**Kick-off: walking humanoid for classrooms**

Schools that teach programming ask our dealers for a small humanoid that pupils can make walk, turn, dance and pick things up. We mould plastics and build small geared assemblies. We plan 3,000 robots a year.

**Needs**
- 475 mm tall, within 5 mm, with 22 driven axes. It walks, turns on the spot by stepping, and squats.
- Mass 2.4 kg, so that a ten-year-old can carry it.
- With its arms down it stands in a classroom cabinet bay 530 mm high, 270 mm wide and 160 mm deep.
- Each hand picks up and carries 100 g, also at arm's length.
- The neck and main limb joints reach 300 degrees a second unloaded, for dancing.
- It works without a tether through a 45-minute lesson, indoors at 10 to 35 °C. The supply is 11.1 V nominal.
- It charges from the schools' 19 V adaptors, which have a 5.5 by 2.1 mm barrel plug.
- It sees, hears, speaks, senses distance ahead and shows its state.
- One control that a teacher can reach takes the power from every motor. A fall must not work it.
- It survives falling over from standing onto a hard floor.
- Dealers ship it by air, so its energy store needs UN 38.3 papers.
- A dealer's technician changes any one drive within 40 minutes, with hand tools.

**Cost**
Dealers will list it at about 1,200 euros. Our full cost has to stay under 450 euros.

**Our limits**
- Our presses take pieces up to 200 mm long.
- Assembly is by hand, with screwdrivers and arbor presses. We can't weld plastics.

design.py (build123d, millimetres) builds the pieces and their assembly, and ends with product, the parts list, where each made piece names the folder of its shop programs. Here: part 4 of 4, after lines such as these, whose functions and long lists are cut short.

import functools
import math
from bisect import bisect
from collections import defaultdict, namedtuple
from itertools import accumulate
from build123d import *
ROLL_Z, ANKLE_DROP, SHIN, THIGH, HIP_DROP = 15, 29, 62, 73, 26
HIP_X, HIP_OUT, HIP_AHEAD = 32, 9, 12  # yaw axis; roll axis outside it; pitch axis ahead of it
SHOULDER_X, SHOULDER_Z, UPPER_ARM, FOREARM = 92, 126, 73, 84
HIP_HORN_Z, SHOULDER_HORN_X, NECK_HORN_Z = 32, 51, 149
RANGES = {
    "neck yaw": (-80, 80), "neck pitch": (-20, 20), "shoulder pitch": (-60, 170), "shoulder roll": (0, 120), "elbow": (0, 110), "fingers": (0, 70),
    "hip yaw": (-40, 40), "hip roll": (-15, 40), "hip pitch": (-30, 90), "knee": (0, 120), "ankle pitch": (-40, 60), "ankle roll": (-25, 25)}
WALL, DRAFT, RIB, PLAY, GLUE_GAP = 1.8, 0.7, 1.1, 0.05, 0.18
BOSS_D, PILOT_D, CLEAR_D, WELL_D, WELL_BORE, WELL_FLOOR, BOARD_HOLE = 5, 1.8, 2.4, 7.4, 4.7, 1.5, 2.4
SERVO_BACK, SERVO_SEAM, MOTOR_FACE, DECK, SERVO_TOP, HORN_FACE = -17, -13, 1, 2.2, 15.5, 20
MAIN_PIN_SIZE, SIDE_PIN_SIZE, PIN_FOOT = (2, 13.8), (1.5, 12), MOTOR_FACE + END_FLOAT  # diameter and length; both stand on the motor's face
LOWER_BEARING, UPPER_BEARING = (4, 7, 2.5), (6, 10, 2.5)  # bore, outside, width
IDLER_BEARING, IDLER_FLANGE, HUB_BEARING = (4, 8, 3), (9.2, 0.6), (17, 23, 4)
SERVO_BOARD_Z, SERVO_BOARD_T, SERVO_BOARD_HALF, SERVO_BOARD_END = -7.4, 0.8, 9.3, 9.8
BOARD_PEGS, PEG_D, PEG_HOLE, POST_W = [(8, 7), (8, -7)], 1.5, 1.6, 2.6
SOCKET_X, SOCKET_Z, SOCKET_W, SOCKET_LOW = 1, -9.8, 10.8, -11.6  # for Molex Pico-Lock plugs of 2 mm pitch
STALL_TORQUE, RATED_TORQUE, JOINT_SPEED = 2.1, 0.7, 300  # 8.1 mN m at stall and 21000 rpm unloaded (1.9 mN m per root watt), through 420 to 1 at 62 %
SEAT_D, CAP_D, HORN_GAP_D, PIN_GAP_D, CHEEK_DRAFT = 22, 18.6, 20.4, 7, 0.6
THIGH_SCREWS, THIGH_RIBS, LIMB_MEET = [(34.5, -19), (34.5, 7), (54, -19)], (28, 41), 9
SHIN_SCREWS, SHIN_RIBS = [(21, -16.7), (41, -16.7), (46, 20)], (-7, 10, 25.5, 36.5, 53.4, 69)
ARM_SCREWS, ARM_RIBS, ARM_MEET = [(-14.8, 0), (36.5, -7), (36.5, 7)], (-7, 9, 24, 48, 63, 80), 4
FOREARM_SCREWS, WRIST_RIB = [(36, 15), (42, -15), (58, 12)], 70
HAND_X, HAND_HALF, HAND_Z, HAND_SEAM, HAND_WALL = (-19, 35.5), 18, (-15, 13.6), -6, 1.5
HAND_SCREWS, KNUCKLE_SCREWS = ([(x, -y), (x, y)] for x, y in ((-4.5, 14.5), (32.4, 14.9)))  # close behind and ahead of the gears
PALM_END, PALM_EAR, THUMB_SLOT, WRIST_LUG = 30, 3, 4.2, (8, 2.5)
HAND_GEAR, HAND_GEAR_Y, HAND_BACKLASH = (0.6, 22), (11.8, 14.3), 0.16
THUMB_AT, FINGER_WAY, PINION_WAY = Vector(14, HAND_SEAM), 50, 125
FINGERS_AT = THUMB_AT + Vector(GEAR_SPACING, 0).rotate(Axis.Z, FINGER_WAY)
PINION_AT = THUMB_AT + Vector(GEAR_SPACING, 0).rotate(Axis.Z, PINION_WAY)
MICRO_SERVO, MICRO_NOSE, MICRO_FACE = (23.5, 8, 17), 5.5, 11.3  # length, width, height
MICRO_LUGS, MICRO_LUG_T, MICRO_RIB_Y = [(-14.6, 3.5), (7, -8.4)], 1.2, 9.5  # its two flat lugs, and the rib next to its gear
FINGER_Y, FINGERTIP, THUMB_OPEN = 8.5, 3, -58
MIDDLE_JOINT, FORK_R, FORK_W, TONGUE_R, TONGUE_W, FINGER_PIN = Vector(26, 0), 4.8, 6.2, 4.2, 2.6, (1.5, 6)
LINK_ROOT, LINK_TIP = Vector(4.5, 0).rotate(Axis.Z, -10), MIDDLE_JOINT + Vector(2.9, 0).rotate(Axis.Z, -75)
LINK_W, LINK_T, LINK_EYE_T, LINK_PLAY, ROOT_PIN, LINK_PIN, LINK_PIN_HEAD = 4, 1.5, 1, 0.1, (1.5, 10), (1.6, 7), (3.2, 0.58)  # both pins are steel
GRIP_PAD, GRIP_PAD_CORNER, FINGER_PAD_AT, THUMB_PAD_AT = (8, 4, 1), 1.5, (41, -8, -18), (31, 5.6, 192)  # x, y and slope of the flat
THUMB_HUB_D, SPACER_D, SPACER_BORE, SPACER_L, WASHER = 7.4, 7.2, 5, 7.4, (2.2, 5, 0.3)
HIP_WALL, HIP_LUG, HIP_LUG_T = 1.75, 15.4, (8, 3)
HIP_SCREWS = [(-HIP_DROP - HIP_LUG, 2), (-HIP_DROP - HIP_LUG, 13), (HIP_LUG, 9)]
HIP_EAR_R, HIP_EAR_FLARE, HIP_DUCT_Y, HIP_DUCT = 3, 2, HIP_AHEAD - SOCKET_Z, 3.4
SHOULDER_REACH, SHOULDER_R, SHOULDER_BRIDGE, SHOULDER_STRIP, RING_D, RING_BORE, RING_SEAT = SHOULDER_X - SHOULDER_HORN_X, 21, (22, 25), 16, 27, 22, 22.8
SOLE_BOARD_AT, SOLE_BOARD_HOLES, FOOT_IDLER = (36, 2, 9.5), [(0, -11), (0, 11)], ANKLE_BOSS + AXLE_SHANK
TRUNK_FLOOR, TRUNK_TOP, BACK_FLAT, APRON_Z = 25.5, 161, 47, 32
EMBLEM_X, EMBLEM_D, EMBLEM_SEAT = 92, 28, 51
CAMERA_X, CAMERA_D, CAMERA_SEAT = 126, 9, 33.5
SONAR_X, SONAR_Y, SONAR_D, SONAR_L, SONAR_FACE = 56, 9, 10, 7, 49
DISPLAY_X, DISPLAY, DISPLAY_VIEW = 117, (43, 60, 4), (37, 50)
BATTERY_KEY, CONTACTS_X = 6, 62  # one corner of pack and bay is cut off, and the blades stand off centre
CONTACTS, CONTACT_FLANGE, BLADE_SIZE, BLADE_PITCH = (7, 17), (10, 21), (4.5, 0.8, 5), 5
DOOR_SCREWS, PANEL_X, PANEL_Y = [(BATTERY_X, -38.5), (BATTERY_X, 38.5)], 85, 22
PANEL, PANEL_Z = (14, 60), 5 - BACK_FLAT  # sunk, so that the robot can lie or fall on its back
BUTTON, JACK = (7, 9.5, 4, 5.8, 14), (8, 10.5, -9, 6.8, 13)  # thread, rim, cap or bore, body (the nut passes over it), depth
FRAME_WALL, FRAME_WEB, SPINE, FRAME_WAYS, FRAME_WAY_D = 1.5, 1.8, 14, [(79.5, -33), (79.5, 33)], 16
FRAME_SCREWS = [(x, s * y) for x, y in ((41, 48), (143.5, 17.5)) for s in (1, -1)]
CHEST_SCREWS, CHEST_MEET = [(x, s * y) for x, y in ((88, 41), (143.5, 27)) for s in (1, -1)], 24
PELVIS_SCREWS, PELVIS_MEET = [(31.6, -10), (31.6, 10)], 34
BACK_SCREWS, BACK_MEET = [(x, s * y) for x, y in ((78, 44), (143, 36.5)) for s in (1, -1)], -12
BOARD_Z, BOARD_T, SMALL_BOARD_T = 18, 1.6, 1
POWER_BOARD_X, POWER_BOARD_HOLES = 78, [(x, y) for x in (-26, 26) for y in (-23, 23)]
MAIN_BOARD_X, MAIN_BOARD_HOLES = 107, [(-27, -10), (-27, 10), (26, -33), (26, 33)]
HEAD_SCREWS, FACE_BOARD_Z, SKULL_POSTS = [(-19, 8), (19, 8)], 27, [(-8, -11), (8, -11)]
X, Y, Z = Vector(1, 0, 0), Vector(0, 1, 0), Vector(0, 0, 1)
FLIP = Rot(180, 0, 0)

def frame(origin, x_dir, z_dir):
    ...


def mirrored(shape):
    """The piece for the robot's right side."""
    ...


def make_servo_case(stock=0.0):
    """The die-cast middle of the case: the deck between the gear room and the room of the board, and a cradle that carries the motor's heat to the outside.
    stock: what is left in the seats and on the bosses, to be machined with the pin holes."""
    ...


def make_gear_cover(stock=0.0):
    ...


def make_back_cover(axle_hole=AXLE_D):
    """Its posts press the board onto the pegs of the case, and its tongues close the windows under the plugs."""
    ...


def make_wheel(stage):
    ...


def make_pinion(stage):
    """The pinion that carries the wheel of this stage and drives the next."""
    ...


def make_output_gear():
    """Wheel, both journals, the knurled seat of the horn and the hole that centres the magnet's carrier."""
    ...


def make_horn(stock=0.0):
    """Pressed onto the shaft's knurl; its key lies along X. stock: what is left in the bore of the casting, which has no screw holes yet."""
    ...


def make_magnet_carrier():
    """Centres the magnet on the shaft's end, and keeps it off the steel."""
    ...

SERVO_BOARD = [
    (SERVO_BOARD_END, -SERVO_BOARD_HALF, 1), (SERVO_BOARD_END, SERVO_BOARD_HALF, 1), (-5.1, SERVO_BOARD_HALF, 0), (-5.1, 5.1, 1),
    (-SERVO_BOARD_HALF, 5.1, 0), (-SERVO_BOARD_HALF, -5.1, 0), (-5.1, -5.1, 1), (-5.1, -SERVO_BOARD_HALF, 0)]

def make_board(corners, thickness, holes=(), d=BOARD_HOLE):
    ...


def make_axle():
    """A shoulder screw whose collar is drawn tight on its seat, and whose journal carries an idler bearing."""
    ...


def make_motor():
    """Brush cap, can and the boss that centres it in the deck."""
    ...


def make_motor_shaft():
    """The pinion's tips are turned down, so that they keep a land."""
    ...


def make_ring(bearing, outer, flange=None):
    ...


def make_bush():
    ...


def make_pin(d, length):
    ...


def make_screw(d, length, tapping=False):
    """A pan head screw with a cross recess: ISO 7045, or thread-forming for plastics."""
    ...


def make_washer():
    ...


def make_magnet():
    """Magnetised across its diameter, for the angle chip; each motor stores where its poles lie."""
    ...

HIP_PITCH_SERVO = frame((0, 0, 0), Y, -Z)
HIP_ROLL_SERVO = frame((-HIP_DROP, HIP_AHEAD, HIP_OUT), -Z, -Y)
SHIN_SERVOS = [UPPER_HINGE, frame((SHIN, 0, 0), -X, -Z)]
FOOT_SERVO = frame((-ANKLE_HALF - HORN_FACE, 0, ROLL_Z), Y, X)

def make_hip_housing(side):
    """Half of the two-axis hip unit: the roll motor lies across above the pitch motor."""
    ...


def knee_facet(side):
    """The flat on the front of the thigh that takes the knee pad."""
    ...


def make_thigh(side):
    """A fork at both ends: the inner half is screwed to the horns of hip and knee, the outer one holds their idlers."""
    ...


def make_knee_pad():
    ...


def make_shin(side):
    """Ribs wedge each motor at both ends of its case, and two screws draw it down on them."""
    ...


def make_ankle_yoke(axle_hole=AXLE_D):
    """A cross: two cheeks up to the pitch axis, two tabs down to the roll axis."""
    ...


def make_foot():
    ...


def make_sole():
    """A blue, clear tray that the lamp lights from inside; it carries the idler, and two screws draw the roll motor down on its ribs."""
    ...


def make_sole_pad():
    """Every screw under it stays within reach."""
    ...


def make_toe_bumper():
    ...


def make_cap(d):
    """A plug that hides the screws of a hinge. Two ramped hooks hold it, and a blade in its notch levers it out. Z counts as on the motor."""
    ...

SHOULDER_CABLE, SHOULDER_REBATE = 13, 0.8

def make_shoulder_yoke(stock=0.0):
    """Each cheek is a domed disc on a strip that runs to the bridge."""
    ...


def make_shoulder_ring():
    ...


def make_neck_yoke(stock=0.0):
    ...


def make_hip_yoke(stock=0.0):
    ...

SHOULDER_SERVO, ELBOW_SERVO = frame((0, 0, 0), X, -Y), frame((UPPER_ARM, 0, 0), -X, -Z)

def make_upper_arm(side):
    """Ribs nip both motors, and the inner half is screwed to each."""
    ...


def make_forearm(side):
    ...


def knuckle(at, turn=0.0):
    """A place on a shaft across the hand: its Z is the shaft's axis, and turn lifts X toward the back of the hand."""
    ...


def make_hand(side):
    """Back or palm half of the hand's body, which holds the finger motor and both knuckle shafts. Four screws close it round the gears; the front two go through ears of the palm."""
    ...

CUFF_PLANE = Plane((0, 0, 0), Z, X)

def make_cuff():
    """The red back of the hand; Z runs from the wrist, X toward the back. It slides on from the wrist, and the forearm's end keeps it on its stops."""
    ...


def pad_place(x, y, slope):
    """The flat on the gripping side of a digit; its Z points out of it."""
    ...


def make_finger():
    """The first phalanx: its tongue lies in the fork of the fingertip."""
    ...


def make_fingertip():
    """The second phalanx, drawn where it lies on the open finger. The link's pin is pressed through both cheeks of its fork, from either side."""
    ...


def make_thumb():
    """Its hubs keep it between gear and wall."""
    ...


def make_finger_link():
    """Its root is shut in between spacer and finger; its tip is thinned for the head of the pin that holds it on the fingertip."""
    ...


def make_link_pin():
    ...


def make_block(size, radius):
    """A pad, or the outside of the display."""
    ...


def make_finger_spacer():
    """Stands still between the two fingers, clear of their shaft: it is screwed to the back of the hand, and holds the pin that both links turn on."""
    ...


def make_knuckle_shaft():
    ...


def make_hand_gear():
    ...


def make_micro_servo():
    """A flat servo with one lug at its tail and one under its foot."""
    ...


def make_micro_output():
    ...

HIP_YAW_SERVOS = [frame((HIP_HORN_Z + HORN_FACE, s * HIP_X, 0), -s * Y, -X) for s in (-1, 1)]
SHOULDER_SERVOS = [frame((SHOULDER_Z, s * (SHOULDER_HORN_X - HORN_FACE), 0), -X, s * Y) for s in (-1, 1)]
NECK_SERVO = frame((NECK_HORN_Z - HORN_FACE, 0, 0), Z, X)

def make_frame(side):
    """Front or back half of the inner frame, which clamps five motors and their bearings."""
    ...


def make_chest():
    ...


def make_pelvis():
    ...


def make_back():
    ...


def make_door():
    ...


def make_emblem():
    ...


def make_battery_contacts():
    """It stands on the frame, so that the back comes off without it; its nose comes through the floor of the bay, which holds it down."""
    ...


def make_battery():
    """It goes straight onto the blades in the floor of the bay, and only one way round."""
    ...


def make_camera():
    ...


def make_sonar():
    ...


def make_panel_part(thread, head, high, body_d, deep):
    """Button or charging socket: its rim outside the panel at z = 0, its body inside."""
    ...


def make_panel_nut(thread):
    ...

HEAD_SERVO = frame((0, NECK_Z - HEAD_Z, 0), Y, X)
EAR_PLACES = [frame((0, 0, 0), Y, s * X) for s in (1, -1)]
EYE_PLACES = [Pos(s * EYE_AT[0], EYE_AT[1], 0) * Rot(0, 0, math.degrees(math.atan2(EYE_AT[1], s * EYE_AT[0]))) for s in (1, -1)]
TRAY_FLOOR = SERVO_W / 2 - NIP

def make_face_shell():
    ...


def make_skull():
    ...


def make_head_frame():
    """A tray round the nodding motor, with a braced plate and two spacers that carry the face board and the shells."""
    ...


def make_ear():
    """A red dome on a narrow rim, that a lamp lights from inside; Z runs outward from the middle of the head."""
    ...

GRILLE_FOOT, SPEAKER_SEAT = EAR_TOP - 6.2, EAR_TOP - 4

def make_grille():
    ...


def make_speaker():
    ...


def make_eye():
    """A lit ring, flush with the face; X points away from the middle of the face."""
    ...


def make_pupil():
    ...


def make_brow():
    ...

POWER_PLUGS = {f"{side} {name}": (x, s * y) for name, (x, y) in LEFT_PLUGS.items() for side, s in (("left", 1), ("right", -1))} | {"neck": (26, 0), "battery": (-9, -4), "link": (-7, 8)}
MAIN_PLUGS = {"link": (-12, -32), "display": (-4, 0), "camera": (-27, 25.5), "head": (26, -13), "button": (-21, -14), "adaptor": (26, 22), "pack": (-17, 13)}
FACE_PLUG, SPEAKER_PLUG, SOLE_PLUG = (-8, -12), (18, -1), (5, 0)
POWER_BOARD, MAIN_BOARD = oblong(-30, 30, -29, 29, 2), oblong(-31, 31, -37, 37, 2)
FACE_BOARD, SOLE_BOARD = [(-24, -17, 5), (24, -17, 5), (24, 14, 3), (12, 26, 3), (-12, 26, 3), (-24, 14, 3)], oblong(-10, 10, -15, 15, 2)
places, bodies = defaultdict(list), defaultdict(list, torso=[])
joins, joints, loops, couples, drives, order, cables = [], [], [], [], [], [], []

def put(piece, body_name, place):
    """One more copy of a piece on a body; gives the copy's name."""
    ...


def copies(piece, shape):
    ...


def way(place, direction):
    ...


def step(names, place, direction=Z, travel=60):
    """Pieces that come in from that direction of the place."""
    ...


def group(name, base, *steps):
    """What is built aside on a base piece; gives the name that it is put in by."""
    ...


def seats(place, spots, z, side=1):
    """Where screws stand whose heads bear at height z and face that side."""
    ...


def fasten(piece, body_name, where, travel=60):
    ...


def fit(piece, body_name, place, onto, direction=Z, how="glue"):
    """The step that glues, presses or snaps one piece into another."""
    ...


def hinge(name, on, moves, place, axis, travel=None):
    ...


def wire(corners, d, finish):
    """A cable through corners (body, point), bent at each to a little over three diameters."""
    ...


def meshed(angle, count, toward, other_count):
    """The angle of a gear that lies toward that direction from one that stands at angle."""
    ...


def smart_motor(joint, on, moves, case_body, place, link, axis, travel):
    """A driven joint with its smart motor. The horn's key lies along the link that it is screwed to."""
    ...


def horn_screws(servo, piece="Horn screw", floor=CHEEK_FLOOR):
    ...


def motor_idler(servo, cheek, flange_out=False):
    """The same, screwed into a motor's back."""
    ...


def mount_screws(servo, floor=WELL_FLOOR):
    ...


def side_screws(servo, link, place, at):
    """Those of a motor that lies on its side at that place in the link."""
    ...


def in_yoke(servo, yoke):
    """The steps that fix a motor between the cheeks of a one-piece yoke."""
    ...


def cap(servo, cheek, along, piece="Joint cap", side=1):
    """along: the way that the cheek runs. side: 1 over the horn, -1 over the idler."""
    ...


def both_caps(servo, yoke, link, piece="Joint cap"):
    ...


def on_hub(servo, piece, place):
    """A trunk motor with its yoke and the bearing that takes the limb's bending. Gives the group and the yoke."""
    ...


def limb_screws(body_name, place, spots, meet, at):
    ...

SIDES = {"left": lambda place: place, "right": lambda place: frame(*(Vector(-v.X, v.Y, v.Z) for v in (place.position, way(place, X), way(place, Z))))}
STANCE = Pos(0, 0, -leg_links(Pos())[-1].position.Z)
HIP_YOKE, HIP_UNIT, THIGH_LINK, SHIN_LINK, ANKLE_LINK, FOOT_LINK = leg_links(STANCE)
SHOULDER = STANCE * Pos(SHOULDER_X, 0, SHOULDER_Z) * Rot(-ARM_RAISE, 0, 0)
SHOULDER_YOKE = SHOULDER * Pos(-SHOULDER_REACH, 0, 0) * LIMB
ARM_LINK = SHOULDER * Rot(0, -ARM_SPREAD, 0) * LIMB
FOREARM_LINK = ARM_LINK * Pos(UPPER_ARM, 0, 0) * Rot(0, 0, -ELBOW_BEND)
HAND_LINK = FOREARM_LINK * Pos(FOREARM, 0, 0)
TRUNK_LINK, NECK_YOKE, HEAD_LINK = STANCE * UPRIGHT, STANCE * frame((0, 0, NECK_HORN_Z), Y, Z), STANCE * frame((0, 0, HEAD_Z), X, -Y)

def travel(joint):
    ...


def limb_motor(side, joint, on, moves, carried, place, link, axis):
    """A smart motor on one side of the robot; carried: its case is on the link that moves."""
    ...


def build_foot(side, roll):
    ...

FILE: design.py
def build_leg(side):
    """Gives the yaw motor with its yoke, and the steps that hang the leg in it."""
    at, title = SIDES[side], side.title()
    yaw = limb_motor(side, "hip yaw", "torso", "hip yoke", False, TRUNK_LINK * HIP_YAW_SERVOS[0], HIP_YOKE, Z)
    roll = limb_motor(side, "hip roll", "hip yoke", "hip", True, HIP_UNIT * HIP_ROLL_SERVO, HIP_YOKE, -Y)
    pitch = limb_motor(side, "hip pitch", "hip", "thigh", False, HIP_UNIT * HIP_PITCH_SERVO, THIGH_LINK, way(HIP_UNIT, -Z))
    knee = limb_motor(side, "knee", "thigh", "shin", True, SHIN_LINK * SHIN_SERVOS[0], THIGH_LINK, way(HIP_UNIT, Z))
    ankle = limb_motor(side, "ankle pitch", "shin", "ankle", False, SHIN_LINK * SHIN_SERVOS[1], ANKLE_LINK, way(HIP_UNIT, -Z))
    heel = limb_motor(side, "ankle roll", "ankle", "foot", True, FOOT_LINK * FOOT_SERVO, ANKLE_LINK, Y)
    hub_unit, hip_yoke = on_hub(yaw, f"{title} hip yoke", at(HIP_YOKE))
    ankle_yoke, foot = build_foot(side, heel)

    name, link = f"{side} thigh", at(THIGH_LINK)
    inner, outer = (put(f"{title} {half} thigh", name, link) for half in ("inner", "outer"))
    (hip_axle, hip_bearing), (knee_axle, knee_bearing) = motor_idler(pitch, outer), motor_idler(knee, outer)
    shin = group(
        knee.case_body, put(f"{title} outer shin", knee.case_body, at(SHIN_LINK)), step([knee.group, ankle.group], link, -Z),
        step(put(f"{title} inner shin", knee.case_body, at(SHIN_LINK)), link, -Z), mount_screws(knee), mount_screws(ankle),
        limb_screws(knee.case_body, SHIN_LINK, SHIN_SCREWS, LIMB_MEET, at), knee_axle)
    hip = group(
        roll.case_body, put(f"{title} inner hip housing", roll.case_body, at(HIP_UNIT)), step(pitch.group, link), mount_screws(pitch, HIP_WALL), step(roll.group, link),
        step(put(f"{title} outer hip housing", roll.case_body, at(HIP_UNIT)), link),
        fasten("Shell screw", roll.case_body, map(at, seats(HIP_UNIT, HIP_SCREWS, HIP_OUT + HIP_LUG_T[1]))), hip_axle)
    leg = group(
        f"{side} leg", foot, step(shin, at(ANKLE_LINK)), *in_yoke(ankle, ankle_yoke), *both_caps(ankle, ankle_yoke, at(ANKLE_LINK), "Ankle cap"),
        step(inner, link, -Z), horn_screws(knee), step(hip, link), horn_screws(pitch),
        step(group(name, outer, hip_bearing, knee_bearing), link), limb_screws(name, THIGH_LINK, THIGH_SCREWS, LIMB_MEET, at),
        *(cap(servo, inner, way(link, X)) for servo in (pitch, knee)), fit("Knee pad", name, at(THIGH_LINK * knee_facet(-1)), inner))
    return hub_unit, [step(leg, STANCE, -Z, 80), *in_yoke(roll, hip_yoke), *both_caps(roll, hip_yoke, at(HIP_YOKE))]


def build_finger(side, k, axis, shaft):
    """The step that presses one finger onto its shaft, with tip and link pinned on; the link's root slips onto the spacer's pin. k: 1 or -1, the side of the spacer."""
    fingers, tip_body, link_body = (f"{side} {name}" for name in ("fingers", f"fingertip {(k + 3) // 2}", f"finger link {(k + 3) // 2}"))
    place, across = axis * Pos(0, 0, k * FINGER_Y), way(axis, -Z)
    bar = axis * frame(LINK_ROOT + Z * k * (SPACER_L / 2 + 0.1 + LINK_T / 2), LINK_TIP - LINK_ROOT, Z * k)
    hinge(tip_body, fingers, tip_body, place * Pos(MIDDLE_JOINT), across)
    hinge(link_body, f"{side} forearm", link_body, bar, across)
    eye = bar * Pos((LINK_TIP - LINK_ROOT).length, 0, (LINK_T - LINK_EYE_T) / 2)
    loops.append({"between": [link_body, tip_body], "at": list(eye.position), "axis": list(across)})
    finger, tip = put("Finger", fingers, place), put("Fingertip", tip_body, place)
    joins.append([finger, shaft, "press"])
    built = group(
        tip_body, finger, step(tip, place, X, 20), fit("Finger pin", tip_body, place * Pos(MIDDLE_JOINT) * Pos(0, 0, -FINGER_PIN[1] / 2), tip, how="press"),
        fit("Grip pad", tip_body, place * pad_place(*FINGER_PAD_AT), tip), step(put("Finger link", link_body, bar), bar, -Z, 20),
        fit("Link pin", tip_body, eye * FLIP * Pos(0, 0, LINK_EYE_T / 2 + PLAY), tip, how="press"))
    return step(built, bar)


def build_hand(side):
    """One hand serves both arms. The motor's gear turns the thumb, and the thumb's gear the fingers."""
    link, name, count = SIDES[side](HAND_LINK), f"{side} forearm", HAND_GEAR[1]
    fingers, thumb, rotor = f"{side} fingers", f"{side} thumb", f"{side} hand motor"
    thumb_turn = meshed(0, count, FINGER_WAY + 180, count)
    thumb_turn += round((THUMB_OPEN - thumb_turn) * count / 360) * 360 / count
    axes = {fingers: knuckle(FINGERS_AT), thumb: knuckle(THUMB_AT, thumb_turn), rotor: knuckle(PINION_AT, meshed(thumb_turn, count, PINION_WAY, count))}
    axes = {axle: link * place for axle, place in axes.items()}
    gears = {axle: put("Hand gear", axle, place * Pos(0, 0, -HAND_GEAR_Y[1])) for axle, place in axes.items()}
    for axle, place in axes.items():
        hinge(axle, name, axle, place, way(link, Y), travel("fingers") if axle == fingers else None)
    couples.extend({"follows": a, "drive": b, "ratio": -1, "between": [gears[a], gears[b]]} for a, b in ((thumb, fingers), (rotor, thumb)))

    case = put("Hand servo", name, link * frame((PINION_AT.X, MICRO_FACE, PINION_AT.Y), X, Y))
    output = put("Hand servo output", rotor, axes[rotor] * FLIP * Pos(0, 0, MICRO_FACE))
    drives.append({"joint": fingers, "by": [case, output], "rated": 0.13, "peak": 0.4, "speed": JOINT_SPEED})
    seat, = seats(axes[rotor], [(0, 0)], -HAND_GEAR_Y[1], -1)
    motor = group(rotor, [case, output], step(gears[rotor], link, Y), step(put("Washer", rotor, seat), seat), fasten("Horn screw", rotor, [seat * Pos(0, 0, WASHER[2])]))
    shaft = {axle: put("Knuckle shaft", axle, axes[axle]) for axle in (thumb, fingers)}
    digit, spacer = put("Thumb", thumb, axes[thumb]), put("Finger spacer", name, axes[fingers])
    pinned = group(f"{side} spacer", spacer, fit("Root pin", name, axes[fingers] * Pos(LINK_ROOT) * Pos(0, 0, -ROOT_PIN[1] / 2), spacer, how="press"))
    joins.extend([[digit, shaft[thumb], "press"], *([gears[axle], shaft[axle], "glue"] for axle in shaft)])
    steps = {
        thumb: [step(digit, axes[thumb]), fit("Grip pad", thumb, axes[thumb] * pad_place(*THUMB_PAD_AT), digit)],
        fingers: [step(pinned, axes[fingers]), *(build_finger(side, k, axes[fingers], shaft[fingers]) for k in (-1, 1))]}
    shafts = [group(axle, shaft[axle], *steps[axle], step(gears[axle], link, Y)) for axle in shaft]
    gearing = group(f"{side} hand gearing", shafts[0], *(step(part, link * knuckle(THUMB_AT, toward), X) for part, toward in ((shafts[1], FINGER_WAY), (motor, PINION_WAY))))
    back = put("Hand back", name, link)
    return group(
        f"{side} hand", back, step(gearing, link, -Z), fasten("Board screw", name, seats(link, [(FINGERS_AT.X, 0)], HAND_Z[1])),
        fasten("Board screw", name, seats(link, MICRO_LUGS, PINION_AT.Y - MICRO_LUG_T / 2, -1)), step(put("Palm", name, link), link, -Z),
        fasten("Shell screw", name, seats(link, HAND_SCREWS, HAND_SEAM - WELL_FLOOR, -1) + seats(link, KNUCKLE_SCREWS, HAND_SEAM - PALM_EAR, -1)),
        step(put("Cuff", name, link * Location(CUFF_PLANE)), link * Location(CUFF_PLANE), -Z))


def build_arm(side):
    """Gives the pitch motor with its yoke, and the steps that hang the arm in it."""
    at, title, upper, lower = SIDES[side], side.title(), f"{side} upper arm", f"{side} forearm"
    pitch = limb_motor(side, "shoulder pitch", "torso", "shoulder", False, TRUNK_LINK * SHOULDER_SERVOS[0], SHOULDER_YOKE, -X)
    roll = limb_motor(side, "shoulder roll", "shoulder", "upper arm", True, ARM_LINK * SHOULDER_SERVO, SHOULDER_YOKE, way(SHOULDER, -Y))
    elbow = limb_motor(side, "elbow", "upper arm", "forearm", False, ARM_LINK * ELBOW_SERVO, FOREARM_LINK, way(ARM_LINK, -Z))
    hub_unit, yoke = on_hub(pitch, "Shoulder yoke", at(SHOULDER_YOKE) * Rot(0, 0, 180 * (side == "right")))
    link = at(ARM_LINK)
    inner, outer = (put(f"{title} {half} forearm", lower, at(FOREARM_LINK)) for half in ("inner", "outer"))
    axle, rings = motor_idler(elbow, outer)
    arm = group(
        f"{side} arm", put(f"{title} outer upper arm", upper, link), step([roll.group, elbow.group], link, -Z),
        step(put(f"{title} inner upper arm", upper, link), link, -Z), mount_screws(elbow), side_screws(roll, ARM_LINK, SHOULDER_SERVO, at),
        limb_screws(upper, ARM_LINK, ARM_SCREWS, ARM_MEET, at), axle,
        step(inner, link, -Z), horn_screws(elbow), step(build_hand(side), link), step(group(lower, outer, rings), link),
        limb_screws(lower, FOREARM_LINK, FOREARM_SCREWS, LIMB_MEET, at), cap(elbow, inner, way(at(FOREARM_LINK), X)))
    trim = [fit("Shoulder ring", roll.out_body, place, yoke) for place in (roll.place, roll.place * FLIP)]
    return hub_unit, [step(arm, at(SHOULDER_YOKE)), *in_yoke(roll, yoke), *both_caps(roll, yoke, at(SHOULDER_YOKE), "Shoulder cap"), *trim]


def build_head():
    """Gives the yaw motor with its yoke, and the steps that build the head on it."""
    link = HEAD_LINK
    yaw = smart_motor("neck yaw", "torso", "neck", "torso", TRUNK_LINK * NECK_SERVO, NECK_YOKE, Z, travel("neck yaw"))
    pitch = smart_motor("neck pitch", "neck", "head", "head", link * HEAD_SERVO, NECK_YOKE, X, travel("neck pitch"))
    hub_unit, yoke = on_hub(yaw, "Neck yoke", NECK_YOKE)
    face, steps = put("Face", "head", link), []
    for k, (eye_place, ear_place) in enumerate(zip(EYE_PLACES, EAR_PLACES)):
        eye, ear, grille = put("Eye", "head", link * eye_place), put("Ear", "head", link * ear_place), put("Grille", "head", link * ear_place)
        joins.extend([[eye, face, "glue"], [grille, ear, "glue"], [ear, face, "glue"]])
        steps.append(step(group(f"{list(SIDES)[k]} eye", eye, fit("Pupil", "head", link * eye_place, eye)), link, -Z))
        speaker = fit("Speaker", "head", link * ear_place * Pos(0, 0, SPEAKER_SEAT), grille, -Z)
        steps.append(step(group(f"{list(SIDES)[k]} ear", ear, step(grille, link * ear_place, -Z), speaker), link, -Z, 90))
    front = group("face", face, fit("Brow lens", "head", link, face, -Z), *steps[::2], step(put("Face board", "head", link * Pos(0, 0, FACE_BOARD_Z)), link, -Z), *steps[1::2])
    return hub_unit, [
        step(pitch.group, STANCE), *in_yoke(pitch, yoke), step(put("Head frame", "head", link), link), step(front, link, travel=100),
        step(put("Skull", "head", link), link, -Z, 80), fasten("Head screw", "head", seats(link, HEAD_SCREWS, TRAY_FLOOR - WELL_FLOOR, -1), 90)]


def build_trunk(hub_units):
    """Gives the steps that build the frame, and those that fit the boards and close the shells round it."""
    link = TRUNK_LINK
    chest, back = put("Chest", "torso", link), put("Back", "torso", link)
    front = group(
        "chest", chest, fit("Emblem", "torso", link * Pos(EMBLEM_X, 0, EMBLEM_SEAT), chest), fit("Camera", "torso", link * Pos(CAMERA_X, 0, CAMERA_SEAT), chest, -Z),
        *(fit("Sonar", "torso", link * Pos(SONAR_X, y, SONAR_FACE - SONAR_L), chest, -Z) for y in (-SONAR_Y, SONAR_Y)))
    panel = []
    for piece, y in (("Stop button", PANEL_Y), ("Charging socket", -PANEL_Y)):
        place = link * Pos(PANEL_X, y, PANEL_Z) * FLIP
        panel += [step(put(piece, "torso", place), place), step(put(f"{piece} nut", "torso", place * Pos(0, 0, -WALL - 2)), place, -Z)]
    rear = group("back", back, fit("Display", "torso", link * Pos(DISPLAY_X, 0, WALL - BACK_FLAT), back), *panel)
    power, main = link * Pos(POWER_BOARD_X, 0, BOARD_Z), link * Pos(MAIN_BOARD_X, 0, -BOARD_Z) * FLIP
    base = put("Rear frame", "torso", link)
    inside = [
        {"put": [base]}, *(step(unit, link) for unit in hub_units), step(put("Front frame", "torso", link), link),
        fasten("Shell screw", "torso", seats(link, FRAME_SCREWS, -FRAME_WEB, -1)), fit("Battery contacts", "torso", link, base, -Z)]
    return inside, [
        step(put("Power board", "torso", power), power), fasten("Board screw", "torso", seats(power, POWER_BOARD_HOLES, BOARD_T)),
        step(put("Main board", "torso", main), main), fasten("Board screw", "torso", seats(main, MAIN_BOARD_HOLES, BOARD_T)),
        step(front, link, travel=80), fasten("Shell screw", "torso", seats(link, CHEST_SCREWS, CHEST_MEET - WELL_FLOOR, -1), 70),
        step(put("Pelvis", "torso", link), link, travel=80), fasten("Shell screw", "torso", seats(link, PELVIS_SCREWS, PELVIS_MEET - WELL_FLOOR, -1), 80),
        step(rear, link, -Z, 80), fasten("Shell screw", "torso", seats(link, BACK_SCREWS, BACK_MEET - WELL_FLOOR, -1)),
        step(put("Battery", "torso", link), link, -Z), step(put("Battery door", "torso", link), link, -Z),
        fasten("Board screw", "torso", seats(link, DOOR_SCREWS, -BACK_FLAT, -1))]


def build_robot():
    """Each lead is plugged into a limb's motor before the shell closes over it, and hangs out as a tail; so are both leads of the neck's yaw motor,
    before it is laid in the frame. Limbs and head go on while the frame is bare, and their tails are threaded through the yokes and plugged into its motors.
    Only then do the two boards go on and take their plugs, those of camera and sonar just before the chest is screwed on.
    The back goes on last: its three leads are long enough to be plugged into the main board while it stands a hand's width off."""
    hub_units, limbs = zip(*map(build_leg, SIDES), *map(build_arm, SIDES), build_head())
    inside, shells = build_trunk(hub_units)
    order.extend([*inside, *(one for steps in limbs for one in steps), *shells])


# ---------------------------------------------------------------- Leads, all

# Each lead ends in a keyed plug at its socket; motor, blades, button, charging socket, sonar and speaker are bought with theirs on. Plugs aren't drawn
# Core diameter and colours. A lead that feeds more than 3.3 A has 0.5 mm2 cores, the rest of a chain 0.25 mm2; the battery has 1.5 mm2, link, thermistor and adaptor leads 0.13 mm2.
HEAVY_BUS, BUS, LINK, SIGNALS = ((d, ("red", "black", "white")) for d in (1.3, 1, 0.8, 0.55))
PAIR, CHARGE_PAIR, BATTERY_PAIR = ((d, ("red", "black")) for d in (0.55, 0.8, 2.4))
THERMISTOR = (0.8, ("white",))  # it returns by the pack's minus
IN_SOCKET = 7.9  # from a motor's middle to where its leads end


def lead(*runs, kind=BUS, side="left"):
    """The cores of a lead side by side, through the corners of its runs: (body, link, corners)."""
    names, points = zip(*((name if name in ("torso", "neck", "head") else f"{side} {name}", SIDES[side](link * Pos(at)).position) for name, link, spots in runs for at in spots))
    (d, colours), ways = kind, [(b - a).normalized() for a, b in zip(points, points[1:])]
    beside = Plane(points[0], z_dir=ways[0]).x_dir * (d / 2 / math.sin(math.pi / len(colours)) if len(colours) > 1 else 0)
    for k, colour in enumerate(colours):
        off, corners = beside.rotate(Axis((0, 0, 0), ways[0]), 360 * k / len(colours)), []
        for at, into, out in zip(points, ways[:1] + ways, ways + ways[-1:]):
            off -= into * (off.dot(into + out) / into.dot(into + out))
            corners.append(at + off)
            off -= out * off.dot(out)
        wire(list(zip(names, corners)), d, f"{colour} plastic")


def on_power(plug, high):
    """Up from a plug of the power board, to that height."""
    x, y = POWER_PLUGS[plug]
    return [(POWER_BOARD_X + x, y, z) for z in (BOARD_Z + BOARD_T + 1.4, high)]


def on_main(plug, high):
    x, y = MAIN_PLUGS[plug]
    return [(MAIN_BOARD_X + x, -y, -z) for z in (BOARD_Z + BOARD_T + 0.7, high)]


def out_of(servo, reach):
    """From one of a motor's two sockets to that distance from its middle; the sign picks the socket."""
    return [tuple((servo * Pos(SOCKET_X, y, SOCKET_Z)).position) for y in (math.copysign(IN_SOCKET, reach), reach)]


def into(servo, reach):
    return out_of(servo, reach)[::-1]


def wire_leg(side):
    """Two chains: one for yaw and roll of the hip, and one that passes those motors and feeds the four below."""
    trunk, yoke, hip, thigh = ("torso", TRUNK_LINK), ("hip yoke", HIP_YOKE), ("hip", HIP_UNIT), ("thigh", THIGH_LINK)
    shin, foot, (x, y, z), yaw, (knee, ankle) = ("shin", SHIN_LINK), ("foot", FOOT_LINK), SOLE_BOARD_AT, HIP_YAW_SERVOS[0], SHIN_SERVOS
    lead((*trunk, [*on_power("left hip", 39), (62, -33.5, 36), *into(yaw, -20)]), side=side)
    lead((*trunk, [*out_of(yaw, 15.6), (54, -17, -15.6), (44, -24, -15.6), (34, -34, -15.4)]), (*yoke, [(2, -15, 12)]), (*hip, into(HIP_ROLL_SERVO, -14)), side=side)
    along, edge = POWER_PLUGS["left leg"]
    flat = [(POWER_BOARD_X + along, y, BOARD_Z + BOARD_T + 1.6) for y in (edge - 2.5, -37.3)]  # this socket lies at the board's edge, and has the same thin plug as a motor
    lead((*trunk, [*flat, (77, -37.3, -15.6), (62, -39, -15.6), (52, -46, -15.6), (44, -33, -15.6), (33.5, -38.3, -15.4)]), (*yoke, [(6.6, -15, 12.5)]),
         (*hip, [(-41.5, HIP_DUCT_Y, 21.7), (-13, HIP_DUCT_Y, 21.7), (-13, HIP_DUCT_Y, -SOCKET_Z), *into(HIP_PITCH_SERVO, -13.5)]), kind=HEAVY_BUS, side=side)
    # The loop in the thigh pays out what hip and knee take together in a full squat
    lead((*hip, out_of(HIP_PITCH_SERVO, 17)), (*thigh, [(23, -3, 0.5), (32, -0.5, 0), (32, -0.5, 19), (33, -12, 19), (36, -12, -19), (37, 0, -19), (37, -1, 0), (49, -7, 0.5), (59, -15.5, 6)]),
         (*shin, [(-9, -17, -SOCKET_Z), *into(knee, 15.5)]), kind=HEAVY_BUS, side=side)
    lead((*shin, [*out_of(knee, -13.2), (SOCKET_X, 13.2, 0.8), (31, 13.2, 0.8), (31, -12, 0.8), (48, -12, 0.8), (SHIN - SOCKET_X, -13.4, 0.8), *into(ankle, -13.4)]), side=side)
    lead((*shin, [*out_of(ankle, 10), (62.8, 13, 9.3), (69, 24, 8)]),
         (*foot, [(-15.7, 6, 33), (-15.7, 5, 27.1), (-27, 7, 27.1), (-27, 19, 27.1), (-35, 19, 27.1), (-35, 3, 27.1), (-45.5, SOCKET_X, 27), (-45.5, SOCKET_X, ROLL_Z + IN_SOCKET)]), side=side)
    lead((*foot, [(-45.5, SOCKET_X, ROLL_Z - IN_SOCKET), (-45.5, SOCKET_X, 3), (-18, SOCKET_X, 3), (-8, -5, 4.6), (14, -14, 4.6), (24, -17, 14), (44, -9, 16), (55, -7, 13),
                  (55, y, z + 2.3), (x + SOLE_PLUG[0] + 3.5, y, z + 2.3)]), side=side)


def wire_arm(side):
    trunk, arm, pitch = ("torso", TRUNK_LINK), ("upper arm", ARM_LINK), SHOULDER_SERVOS[0]
    lead((*trunk, [*on_power("left arm", 39), (114, -21, 37), *into(pitch, -22)]), kind=HEAVY_BUS, side=side)
    lead((*trunk, [*out_of(pitch, 15.3), (112, -33, -15.3), (112, -43, -15.3), (112, -44, -34), (100, -45, -34), (98, -50, -17), (103, -56, -8), (113.1, -58.2, -0.5)]),
         ("shoulder", SHOULDER_YOKE, [(SHOULDER_CABLE, 0, 13.5), (SHOULDER_CABLE, 0, 20.5)]),
         (*arm, [(13, 1, -14.5), (7.6, 9.5, -14.5), *into(SHOULDER_SERVO, -13)]), kind=HEAVY_BUS, side=side)
    lead((*arm, [*out_of(SHOULDER_SERVO, 13.3), (28, 9.5, 13.3), (40, 14, 3), (46, 13.2, 0.8), (UPPER_ARM - SOCKET_X, 13.2, 0.8), *into(ELBOW_SERVO, 13.2)]), side=side)
    lead((*arm, [*out_of(ELBOW_SERVO, -13.2), (76, -13, 0.5), (82, -19, 0)]), ("forearm", FOREARM_LINK, [(32, 4, 0), (42, 2, 14), (50, 0, -14), (59, 0, -6), (67, 0, -6), (71, 3.5, -6), (77, 3.5, -6), (77, 3.5, 0.3)]), side=side)


def wire_trunk():
    trunk, neck, head = ("torso", TRUNK_LINK), ("neck", NECK_YOKE), ("head", HEAD_LINK)
    rear, tags, under = FACE_BOARD_Z - 0.7, CONTACTS_X + CONTACT_FLANGE[0] / 2, -15.6
    plug, gap = NECK_HORN_Z - HORN_FACE + SOCKET_Z, 12.5  # the neck's leads turn between its motor and those of the shoulders
    lead((*trunk, [*on_power("neck", 43), (84, -29, 40), (83, -33, under), (108, -14, under), (plug, -gap, under), *into(NECK_SERVO, gap)]))
    lead((*trunk, [*out_of(NECK_SERVO, -gap), (plug, gap, under), (151.5, 9.5, under), (157, 14.5, -1)]), (*neck, [(-1, 14.5, 24.5), (14, 12, 26)]), (*head, into(HEAD_SERVO, -17)))
    lead((*trunk, [*on_main("head", 29), (147, 17, -27), (157, 15.5, 2)]), (*neck, [(-2.5, 15.5, 25), (-16, 13, 27)]), (*head, [(*FACE_PLUG, 18), (*FACE_PLUG, rear)]), kind=SIGNALS)
    for side in SIDES:
        lead((*head, [(*SPEAKER_PLUG, rear), (*SPEAKER_PLUG, 18), (36, 0, 12), (SPEAKER_SEAT - 3.5, 0, 9)]), kind=PAIR, side=side)
        lead((*trunk, [*on_power("left sonar", 29), (39, -14, 29), (39, -30, 30), (47, -30, 33), (46, -16, 35), (SONAR_X, -SONAR_Y, 37), (SONAR_X, -SONAR_Y, SONAR_FACE - SONAR_L - 0.3)]), kind=PAIR, side=side)
    lead((*trunk, [*on_power("battery", 44), (72, 12, 44), (86, 32.2, 42), (86, 32.2, 14), (80, 30, under), (64.5, 21, under), (64.5, CONTACT_FLANGE[1] / 2 + 1.3, under)]), kind=BATTERY_PAIR)
    lead((*trunk, [*on_power("link", 30), (81.5, 14, 30), (81.5, 38, 30), (83, 38, -12), (90, 39.5, -15), (94, 39.5, -29), *on_main("link", 29)[::-1]]), kind=LINK)
    lead((*trunk, [(CAMERA_X - 6.4, 0, CAMERA_SEAT - 1), (112, 0, 36), (104, 22, 39), (97, 21, 45), (100, -20, 45), (86, -33, 39), (82, -38.5, 30), (82, -38.5, -12), (83, -40, -29), *on_main("camera", 29)[::-1]]), kind=SIGNALS)
    lead((*trunk, [*on_main("pack", 31), (77.3, -14, -32), (77.3, -38.5, -32), (80, -38.5, -15), (80, -28, -13.6), (72, 0, under), (tags + 0.5, 0, under)]), kind=THERMISTOR)
    # Service loops, which let the back stand off
    lead((*trunk, [*on_main("button", 30), (128, 16, -31), (128, 28, -31), (94, 28, -31), (93, PANEL_Y, -23.5), (PANEL_X, PANEL_Y, -23.5), (PANEL_X, PANEL_Y, PANEL_Z + BUTTON[4] + 0.3)]), kind=PAIR)
    lead((*trunk, [*on_main("adaptor", 31), (100, -14, -32), (101, -21, -34), (126, -27, -34), (125, -34, -33), (94, -30, -31), (93, -PANEL_Y, -24), (PANEL_X, -PANEL_Y, -24), (PANEL_X, -PANEL_Y, PANEL_Z + JACK[4] + 0.45)]), kind=CHARGE_PAIR)
    lead((*trunk, [*on_main("display", 30), (101, 11, -34), (101, 26, -37), (111, 26, -37), (111, -24, -38), (121, -24, -38), (DISPLAY_X + 10, 0, -37), (DISPLAY_X + 10, 0, WALL + DISPLAY[2] - BACK_FLAT + 0.3)]), kind=SIGNALS)


def wire_robot():
    for side in SIDES:
        wire_leg(side)
        wire_arm(side)
    wire_trunk()


def handed(*names):
    return [f"{side.title()} {name}" for name in names for side in SIDES]


def halves(*names):
    return handed(*(f"{half} {name}" for name in names for half in ("inner", "outer")))


WHITE, RED, GREY, DARK = "#f4f4f2 plastic", "#d8141e plastic", "#8f9296 plastic", "#55585c plastic"
MADE = [
    ("PC-ABS", WHITE, ["Chest", "Pelvis", "Back", "Battery door", "Face", "Skull", "Shoulder yoke", "Hand back", "Palm", *handed("foot"), *halves("upper arm", "forearm", "thigh", "shin")]),
    ("acetal (POM)", WHITE, ["Shoulder cap", "Joint cap", "Finger link"]),
    ("ABS", RED, ["Shoulder ring", "Cuff", *handed("toe bumper")]),
    ("ABS", "#8c0f16 plastic", ["Grille"]),
    ("ABS", "#16365c plastic", ["Pupil"]),
    ("PC", RED, ["Ear"]),
    ("PC", "#aeefff plastic", ["Eye"]),
    ("PC", "#f29a5a plastic", ["Brow lens"]),
    ("PC", "#1f5fb8 plastic", ["Emblem"]),
    ("PC", "#4a62f0 plastic", handed("sole")),
    ("PA6", "#e6e6e4 plastic", ["Finger", "Fingertip", "Thumb", "Finger spacer"]),
    ("PA6-GF30", "#e4e5e5 plastic", [*handed("hip yoke"), *halves("hip housing")]),
    ("PA6-GF30", GREY, ["Neck yoke", *handed("ankle yoke")]),
    ("acetal (POM)", GREY, ["Ankle cap"]),
    ("PA6-GF30", DARK, ["Gear cover", "Back cover", "Magnet carrier", "Front frame", "Rear frame", "Head frame"]),
    ("rubber", "#d8141e rubber", ["Knee pad"]),
    ("rubber", "grey rubber", ["Sole pad"]),
    ("rubber", "#dcdcda rubber", ["Grip pad"]),
    ("brass C360", "brass", ["Hand gear", "Knuckle shaft"]),
    ("alloy steel 42CrMo4", "steel", ["First wheel", "Second wheel"]),
    ("case-hardening steel 16MnCr5", "steel", ["Third wheel", "First pinion", "Second pinion", "Third pinion", "Output gear"]),
    ("bolt steel 23MnB4", "steel", ["Idler axle"]),
    ("aluminium A380", "aluminium", ["Servo case", "Horn"]),
    ("FR4", "green", ["Servo board", "Power board", "Main board", "Face board", "Sole board"])]

SHARED = {"Ankle cap": "Joint cap"}


def unit(name, material, finish, grams, **more):
    return {"bought": name, "material": material, "finish": finish, "grams": grams, **more}


def thread(male, d, pitch, z0, z1):
    return [{"male": male, "d": d, "pitch": pitch, "from": [0, 0, z0], "to": [0, 0, z1]}]


MOTOR, HAND_SERVO = "coreless motor 17 x 17 with hardened pinion, leads and plug, 11.1 V, 1.6 A and 8.1 mN m at stall, 21000 rpm, 155 C winding", "micro bus servo 23.5 x 8 x 17 with two flat lugs, 11.1 V, 0.5 N m, 0.7 A stall"
IDLER = "flanged ball bearing MF84 4 x 8 x 3"
MICRO_TOP = HAND_GEAR_Y[1] - MICRO_FACE - 0.1
BOUGHT = {
    "Motor": unit(MOTOR, "steel", "steel", 17), "Motor pinion": unit(MOTOR, "hardened steel", "steel", 0.11),
    "Hand servo": unit(HAND_SERVO, "plastic", DARK, 8.5), "Hand servo output": unit(HAND_SERVO, "steel", "steel", 0.5, threads=thread(False, 2, 0.4, MICRO_TOP, MICRO_TOP - 6.5)),
    "Battery": unit("lithium-polymer battery pack 3S, 11.1 V, 2300 mAh, 35 A, keyed, with protection and balancing circuit, thermistor and pull tab", "lithium cells", "#2b4f9e plastic", 150),
    "Battery contacts": unit("battery blade connector, 3 ways, 5 mm pitch, 35 A, with leads and plugs", "plastic", "black plastic", 3),
    "Display": unit("TFT touch display module 2.4 inch, 3.3 V, 0.3 W", "glass", "#15171a plastic", 18),
    "Camera": unit("camera module 12 x 12 with lens, 3.3 V, 0.2 W", "plastic", "#55585c plastic", 1.5),
    "Sonar": unit("ultrasonic transducer 10 mm, 40 kHz, with lead and plug", "aluminium", "black plastic", 0.8),
    "Speaker": unit("ear loudspeaker, 28 mm, 8 ohm, 1 W, with lead and plug", "steel", "black plastic", 5.4),
    "Stop button": unit("latching push button switch 7 mm, 30 V 0.5 A, with lead and a plug under 6 mm across, which passes the nut", "plastic", RED, 1.5, threads=thread(True, BUTTON[0], 0.75, 0, -6)),
    "Charging socket": unit("DC socket 5.5 x 2.1 for panels, 24 V 2 A, with lead and a plug under 7 mm across, which passes the nut", "brass", "nickel", 2.5, threads=thread(True, JACK[0], 0.75, 0, -6)),
    "Stop button nut": unit("panel nut M7 x 0.75", "brass", "nickel", 0.8, threads=thread(False, BUTTON[0], 0.75, 0, 2)),
    "Charging socket nut": unit("panel nut M8 x 0.75", "brass", "nickel", 0.9, threads=thread(False, JACK[0], 0.75, 0, 2)),
    "Lower bearing inner ring": unit("ball bearing MR74 4 x 7 x 2.5", "steel", "steel", 0.1), "Lower bearing outer ring": unit("ball bearing MR74 4 x 7 x 2.5", "steel", "steel", 0.25),
    "Upper bearing inner ring": unit("ball bearing MR106 6 x 10 x 2.5", "steel", "steel", 0.22), "Upper bearing outer ring": unit("ball bearing MR106 6 x 10 x 2.5", "steel", "steel", 0.45),
    "Hub bearing inner ring": unit("ball bearing 6703 17 x 23 x 4", "steel", "steel", 1.4), "Hub bearing outer ring": unit("ball bearing 6703 17 x 23 x 4", "steel", "steel", 2.8),
    "Idler bearing inner ring": unit(IDLER, "steel", "steel", 0.17), "Idler bearing outer ring": unit(IDLER, "steel", "steel", 0.47),
    "Magnet": unit("neodymium disc magnet 6 x 2, N35H, magnetised across its diameter", "steel", "nickel", 0.42), "Pin bush": unit("solid bronze bush CuSn8 2 x 4 x 2.5", "bronze", "bronze", 0.2),
    "Gear pin": unit("needle roller DIN 5402 2 x 13.8, 100Cr6, 60 HRC", "hardened steel", "steel", 0.34), "Side pin": unit("hardened dowel pin ISO 8734 1.5 x 12", "hardened steel", "steel", 0.16),
    "Finger pin": unit("hardened dowel pin ISO 8734 1.5 x 6", "hardened steel", "steel", 0.08), "Root pin": unit("hardened dowel pin ISO 8734 1.5 x 10", "hardened steel", "steel", 0.14),
    "Link pin": unit("flat-head steel pin GB/T 872 1.6 x 7", "steel", "nickel", 0.15), "Washer": {"bought": "ISO7089 M2"},
    # The M2 screws are bought with a nylon locking patch, and the axles are set with thread lock; neither is drawn
    "Horn screw": {"bought": "ISO7045 M2x6"}, "Hub screw": {"bought": "ISO7045 M2x12"},
    "Case screw": {"bought": "TAPPING 2x22"}, "Board screw": {"bought": "TAPPING 2.2x6.5"}, "Shell screw": {"bought": "TAPPING 2.2x8"}, "Head screw": {"bought": "TAPPING 2.2x25"}}


def both(moves):
    return {f"{side} {joint}": angle for joint, angle in moves.items() for side in SIDES}


def dance_step(lifted, standing, turn):
    leg = {"hip yaw": 20, "hip roll": 10, "hip pitch": 42, "knee": 40, "ankle pitch": -10, "ankle roll": 10, "shoulder pitch": -25, "shoulder roll": 60, "elbow": -45}
    arm = {"shoulder pitch": 70, "elbow": -60, "fingers": 40}
    return AT_REST | {f"{lifted} {j}": v for j, v in leg.items()} | {f"{standing} {j}": v for j, v in arm.items()} | {"neck yaw": -40 * turn, "neck pitch": 10}


AT_REST = both({joint: 0 for joint in RANGES if "neck" not in joint}) | {"neck yaw": 0, "neck pitch": 0}


if __name__ == "__main__":
    build_robot()
    wire_robot()
    assembly = Compound(children=[
        *copies("Chest", make_chest()),  # Chest
        *copies("Pelvis", make_pelvis()),  # Pelvis
        *copies("Back", make_back()),  # Back
        *copies("Battery door", make_door()),  # Battery door
        *copies("Emblem", make_emblem()),  # Emblem
        *copies("Front frame", make_frame(1)),  # Front frame
        *copies("Rear frame", make_frame(-1)),  # Rear frame
        *copies("Neck yoke", make_neck_yoke()),  # Neck yoke
        *copies("Head frame", make_head_frame()),  # Head frame
        *copies("Face", make_face_shell()),  # Face
        *copies("Skull", make_skull()),  # Skull
        *copies("Ear", make_ear()),  # Ear
        *copies("Grille", make_grille()),  # Grille
        *copies("Eye", make_eye()),  # Eye
        *copies("Pupil", make_pupil()),  # Pupil
        *copies("Brow lens", make_brow()),  # Brow lens
        *copies("Shoulder yoke", make_shoulder_yoke()),  # Shoulder yoke
        *copies("Shoulder ring", make_shoulder_ring()),  # Shoulder ring
        *copies("Shoulder cap", make_cap(RING_BORE)),  # Shoulder cap
        *copies("Joint cap", make_cap(CAP_D)),  # Joint cap
        *copies("Ankle cap", make_cap(CAP_D)),  # Ankle cap
        *copies("Left inner upper arm", make_upper_arm(-1)),  # Left inner upper arm
        *copies("Right inner upper arm", mirrored(make_upper_arm(-1))),  # Right inner upper arm
        *copies("Left outer upper arm", make_upper_arm(1)),  # Left outer upper arm
        *copies("Right outer upper arm", mirrored(make_upper_arm(1))),  # Right outer upper arm
        *copies("Left inner forearm", make_forearm(-1)),  # Left inner forearm
        *copies("Right inner forearm", mirrored(make_forearm(-1))),  # Right inner forearm
        *copies("Left outer forearm", make_forearm(1)),  # Left outer forearm
        *copies("Right outer forearm", mirrored(make_forearm(1))),  # Right outer forearm
        *copies("Hand back", make_hand(1)),  # Hand back
        *copies("Palm", make_hand(-1)),  # Palm
        *copies("Cuff", make_cuff()),  # Cuff
        *copies("Finger", make_finger()),  # Finger
        *copies("Fingertip", make_fingertip()),  # Fingertip
        *copies("Finger link", make_finger_link()),  # Finger link
        *copies("Grip pad", make_block(GRIP_PAD, GRIP_PAD_CORNER)),  # Grip pad
        *copies("Thumb", make_thumb()),  # Thumb

        *copies("Finger spacer", make_finger_spacer()),  # Finger spacer
        *copies("Knuckle shaft", make_knuckle_shaft()),  # Knuckle shaft
        *copies("Hand gear", make_hand_gear()),  # Hand gear
        *copies("Left hip yoke", mirrored(make_hip_yoke())),  # Left hip yoke
        *copies("Right hip yoke", make_hip_yoke()),  # Right hip yoke
        *copies("Left inner hip housing", make_hip_housing(-1)),  # Left inner hip housing
        *copies("Right inner hip housing", mirrored(make_hip_housing(-1))),  # Right inner hip housing
        *copies("Left outer hip housing", make_hip_housing(1)),  # Left outer hip housing
        *copies("Right outer hip housing", mirrored(make_hip_housing(1))),  # Right outer hip housing
        *copies("Left inner thigh", make_thigh(-1)),  # Left inner thigh
        *copies("Right inner thigh", mirrored(make_thigh(-1))),  # Right inner thigh
        *copies("Left outer thigh", make_thigh(1)),  # Left outer thigh
        *copies("Right outer thigh", mirrored(make_thigh(1))),  # Right outer thigh
        *copies("Knee pad", make_knee_pad()),  # Knee pad
        *copies("Left inner shin", make_shin(-1)),  # Left inner shin
        *copies("Right inner shin", mirrored(make_shin(-1))),  # Right inner shin
        *copies("Left outer shin", make_shin(1)),  # Left outer shin
        *copies("Right outer shin", mirrored(make_shin(1))),  # Right outer shin
        *copies("Left ankle yoke", make_ankle_yoke()),  # Left ankle yoke
        *copies("Right ankle yoke", mirrored(make_ankle_yoke())),  # Right ankle yoke
        *copies("Left foot", make_foot()),  # Left foot
        *copies("Right foot", mirrored(make_foot())),  # Right foot
        *copies("Left sole", make_sole()),  # Left sole
        *copies("Right sole", mirrored(make_sole())),  # Right sole
        *copies("Left toe bumper", make_toe_bumper()),  # Left toe bumper
        *copies("Right toe bumper", mirrored(make_toe_bumper())),  # Right toe bumper
        *copies("Sole pad", make_sole_pad()),  # Sole pad
        *copies("Servo case", make_servo_case()),  # Servo case
        *copies("Gear cover", make_gear_cover()),  # Gear cover
        *copies("Back cover", make_back_cover()),  # Back cover
        *copies("First wheel", make_wheel(0)),  # First wheel
        *copies("First pinion", make_pinion(0)),  # First pinion
        *copies("Second wheel", make_wheel(1)),  # Second wheel
        *copies("Second pinion", make_pinion(1)),  # Second pinion
        *copies("Third wheel", make_wheel(2)),  # Third wheel
        *copies("Third pinion", make_pinion(2)),  # Third pinion
        *copies("Output gear", make_output_gear()),  # Output gear
        *copies("Horn", make_horn()),  # Horn
        *copies("Magnet carrier", make_magnet_carrier()),  # Magnet carrier
        *copies("Idler axle", make_axle()),  # Idler axle
        *copies("Servo board", make_board(SERVO_BOARD, SERVO_BOARD_T, BOARD_PEGS, PEG_HOLE)),  # Servo board
        *copies("Power board", make_board(POWER_BOARD, BOARD_T, POWER_BOARD_HOLES)),  # Power board
        *copies("Main board", make_board(MAIN_BOARD, BOARD_T, MAIN_BOARD_HOLES)),  # Main board
        *copies("Face board", make_board(FACE_BOARD, SMALL_BOARD_T, HEAD_SCREWS)),  # Face board
        *copies("Sole board", make_board(SOLE_BOARD, SMALL_BOARD_T, SOLE_BOARD_HOLES)),  # Sole board
        *copies("Motor", make_motor()),  # Motor
        *copies("Motor pinion", make_motor_shaft()),  # Motor pinion
        *copies("Magnet", make_magnet()),  # Magnet
        *copies("Hand servo", make_micro_servo()),  # Hand servo
        *copies("Hand servo output", make_micro_output()),  # Hand servo output
        *copies("Battery", make_battery()),  # Battery
        *copies("Battery contacts", make_battery_contacts()),  # Battery contacts
        *copies("Display", make_block(DISPLAY, 0.5)),  # Display
        *copies("Camera", make_camera()),  # Camera
        *copies("Sonar", make_sonar()),  # Sonar
        *copies("Speaker", make_speaker()),  # Speaker
        *copies("Stop button", make_panel_part(*BUTTON)),  # Stop button
        *copies("Stop button nut", make_panel_nut(BUTTON[0])),  # Stop button nut
        *copies("Charging socket", make_panel_part(*JACK)),  # Charging socket
        *copies("Charging socket nut", make_panel_nut(JACK[0])),  # Charging socket nut
        *copies("Lower bearing inner ring", make_ring(LOWER_BEARING, False)),  # Lower bearing inner ring
        *copies("Lower bearing outer ring", make_ring(LOWER_BEARING, True)),  # Lower bearing outer ring
        *copies("Upper bearing inner ring", make_ring(UPPER_BEARING, False)),  # Upper bearing inner ring
        *copies("Upper bearing outer ring", make_ring(UPPER_BEARING, True)),  # Upper bearing outer ring
        *copies("Idler bearing inner ring", make_ring(IDLER_BEARING, False)),  # Idler bearing inner ring
        *copies("Idler bearing outer ring", make_ring(IDLER_BEARING, True, IDLER_FLANGE)),  # Idler bearing outer ring
        *copies("Hub bearing inner ring", make_ring(HUB_BEARING, False)),  # Hub bearing inner ring
        *copies("Hub bearing outer ring", make_ring(HUB_BEARING, True)),  # Hub bearing outer ring
        *copies("Gear pin", make_pin(*MAIN_PIN_SIZE)),  # Gear pin
        *copies("Side pin", make_pin(*SIDE_PIN_SIZE)),  # Side pin
        *copies("Pin bush", make_bush()),  # Pin bush
        *copies("Finger pin", make_pin(*FINGER_PIN)),  # Finger pin
        *copies("Root pin", make_pin(*ROOT_PIN)),  # Root pin
        *copies("Link pin", make_link_pin()),  # Link pin
        *copies("Washer", make_washer()),  # Washer
        *copies("Horn screw", make_screw(2, 6)),  # Horn screw
        *copies("Hub screw", make_screw(2, 12)),  # Hub screw
        *copies("Case screw", make_screw(2, 22, True)),  # Case screw
        *copies("Board screw", make_screw(2.2, 6.5, True)),  # Board screw
        *copies("Shell screw", make_screw(2.2, 8, True)),  # Shell screw
        *copies("Head screw", make_screw(2.2, 25, True)),  # Head screw
    ])

    product = {
        "name": "Everest 5 teaching humanoid",
        "yearly": 3000,
        "pieces": {name: {"folder": SHARED.get(name, name).lower().replace(" ", "_"), "material": material, "finish": finish} for material, finish, names in MADE for name in names} | BOUGHT,
        # Ranges are the controller's, for one axis at a time; it keeps the legs apart, and an ankle from the ends of both its axes at once.
        # Each servo's two gear pins stand shut in between motor and cover, and each cuff between the stops on its hand and the forearm's end. A drive's speed is unloaded and its peak is at stall.
        # At its rated torque a motor loses 2 W, which its cradle leads into the aluminium case. On one leg a hip roll holds about 1 N m, for the time of a step; its housing is vented.
        "bodies": dict(bodies), "joins": joins, "joints": joints, "loops": loops, "couples": couples, "drives": drives,
        "tools": [{"on": f"Palm-{k}", "at": list((at(HAND_LINK) * Pos(45, 0, -10)).position), "payload_kg": 0.1} for k, at in enumerate(SIDES.values(), 1)],
        "balances": True,
        # Rails: the battery gives 11.1 V (12.6 V when full) and 35 A through its blades, an XT30 plug (40 A peak) and a 35 A fuse; all 22 motors stalled take 33.4 A.
        # The stop button is the main switch too: by the link lead it turns off the two transistors that feed the motor rail, and so cuts all drives.
        # A third, which the battery turns on only once those two are off, then shorts the rail, and the motors brake through the diodes of their bridges.
        # The motor rail leaves by seven three-core chains (minus, plus, data), for the legs from 6.5 A Pico-Lock sockets and else from 8.5 A Micro-Fit ones, and goes from motor to motor by Pico-Lock plugs:
        # each hip's yaw and roll, and the neck, 3.2 A stalled on a 3.5 A fuse; each leg's hip pitch, knee, both ankle axes and sole lamp, 6.4 A on a 7 A fuse;
        # each arm's three motors and hand servo, 5.5 A on a 7 A fuse.
        # Each smart motor has its own bridge (four 12 A transistors and their driver), a shunt by which its controller holds it to 1.6 A, an angle chip and a temperature chip.
        # The link lead takes 11.1 V and 1.5 A to the main board, which makes 5 V and 2 A for lamps, microphone, compass and both speakers (by the head lead),
        # and 3.3 V for processor, gyro, satellite receiver, camera and display.
        # The sonars plug into the power board: a bridge drives the sender with 19 V peak to peak, and the echo is amplified 1000 times, rectified and given to the processor as an edge.
        # The charging socket takes 19 V, through a 1.5 A fuse and a diode, to the main board's charger, which reads the pack's thermistor and gives it 1 A by the link lead
        # and a 2 A fuse on the power board, where the battery's lead ends. The logic takes the adaptor's supply ahead of that diode, so that nothing drains the pack through the charger.
        "cables": cables,
        "order": order,
        "show": [
            {"light": True, "seconds": 0.3},
            {"move": dance_step("left", "right", 1), "seconds": 1.2},
            {"move": AT_REST, "seconds": 0.8},
            {"move": dance_step("right", "left", -1), "seconds": 1.2},
            {"move": AT_REST | both({"shoulder pitch": 125, "shoulder roll": 25, "elbow": -60, "fingers": 0}) | {"neck pitch": -15}, "seconds": 1.4},
            {"move": AT_REST, "seconds": 1.3}],
        "spec": {"grams": 2400, "volts": 11.1}}
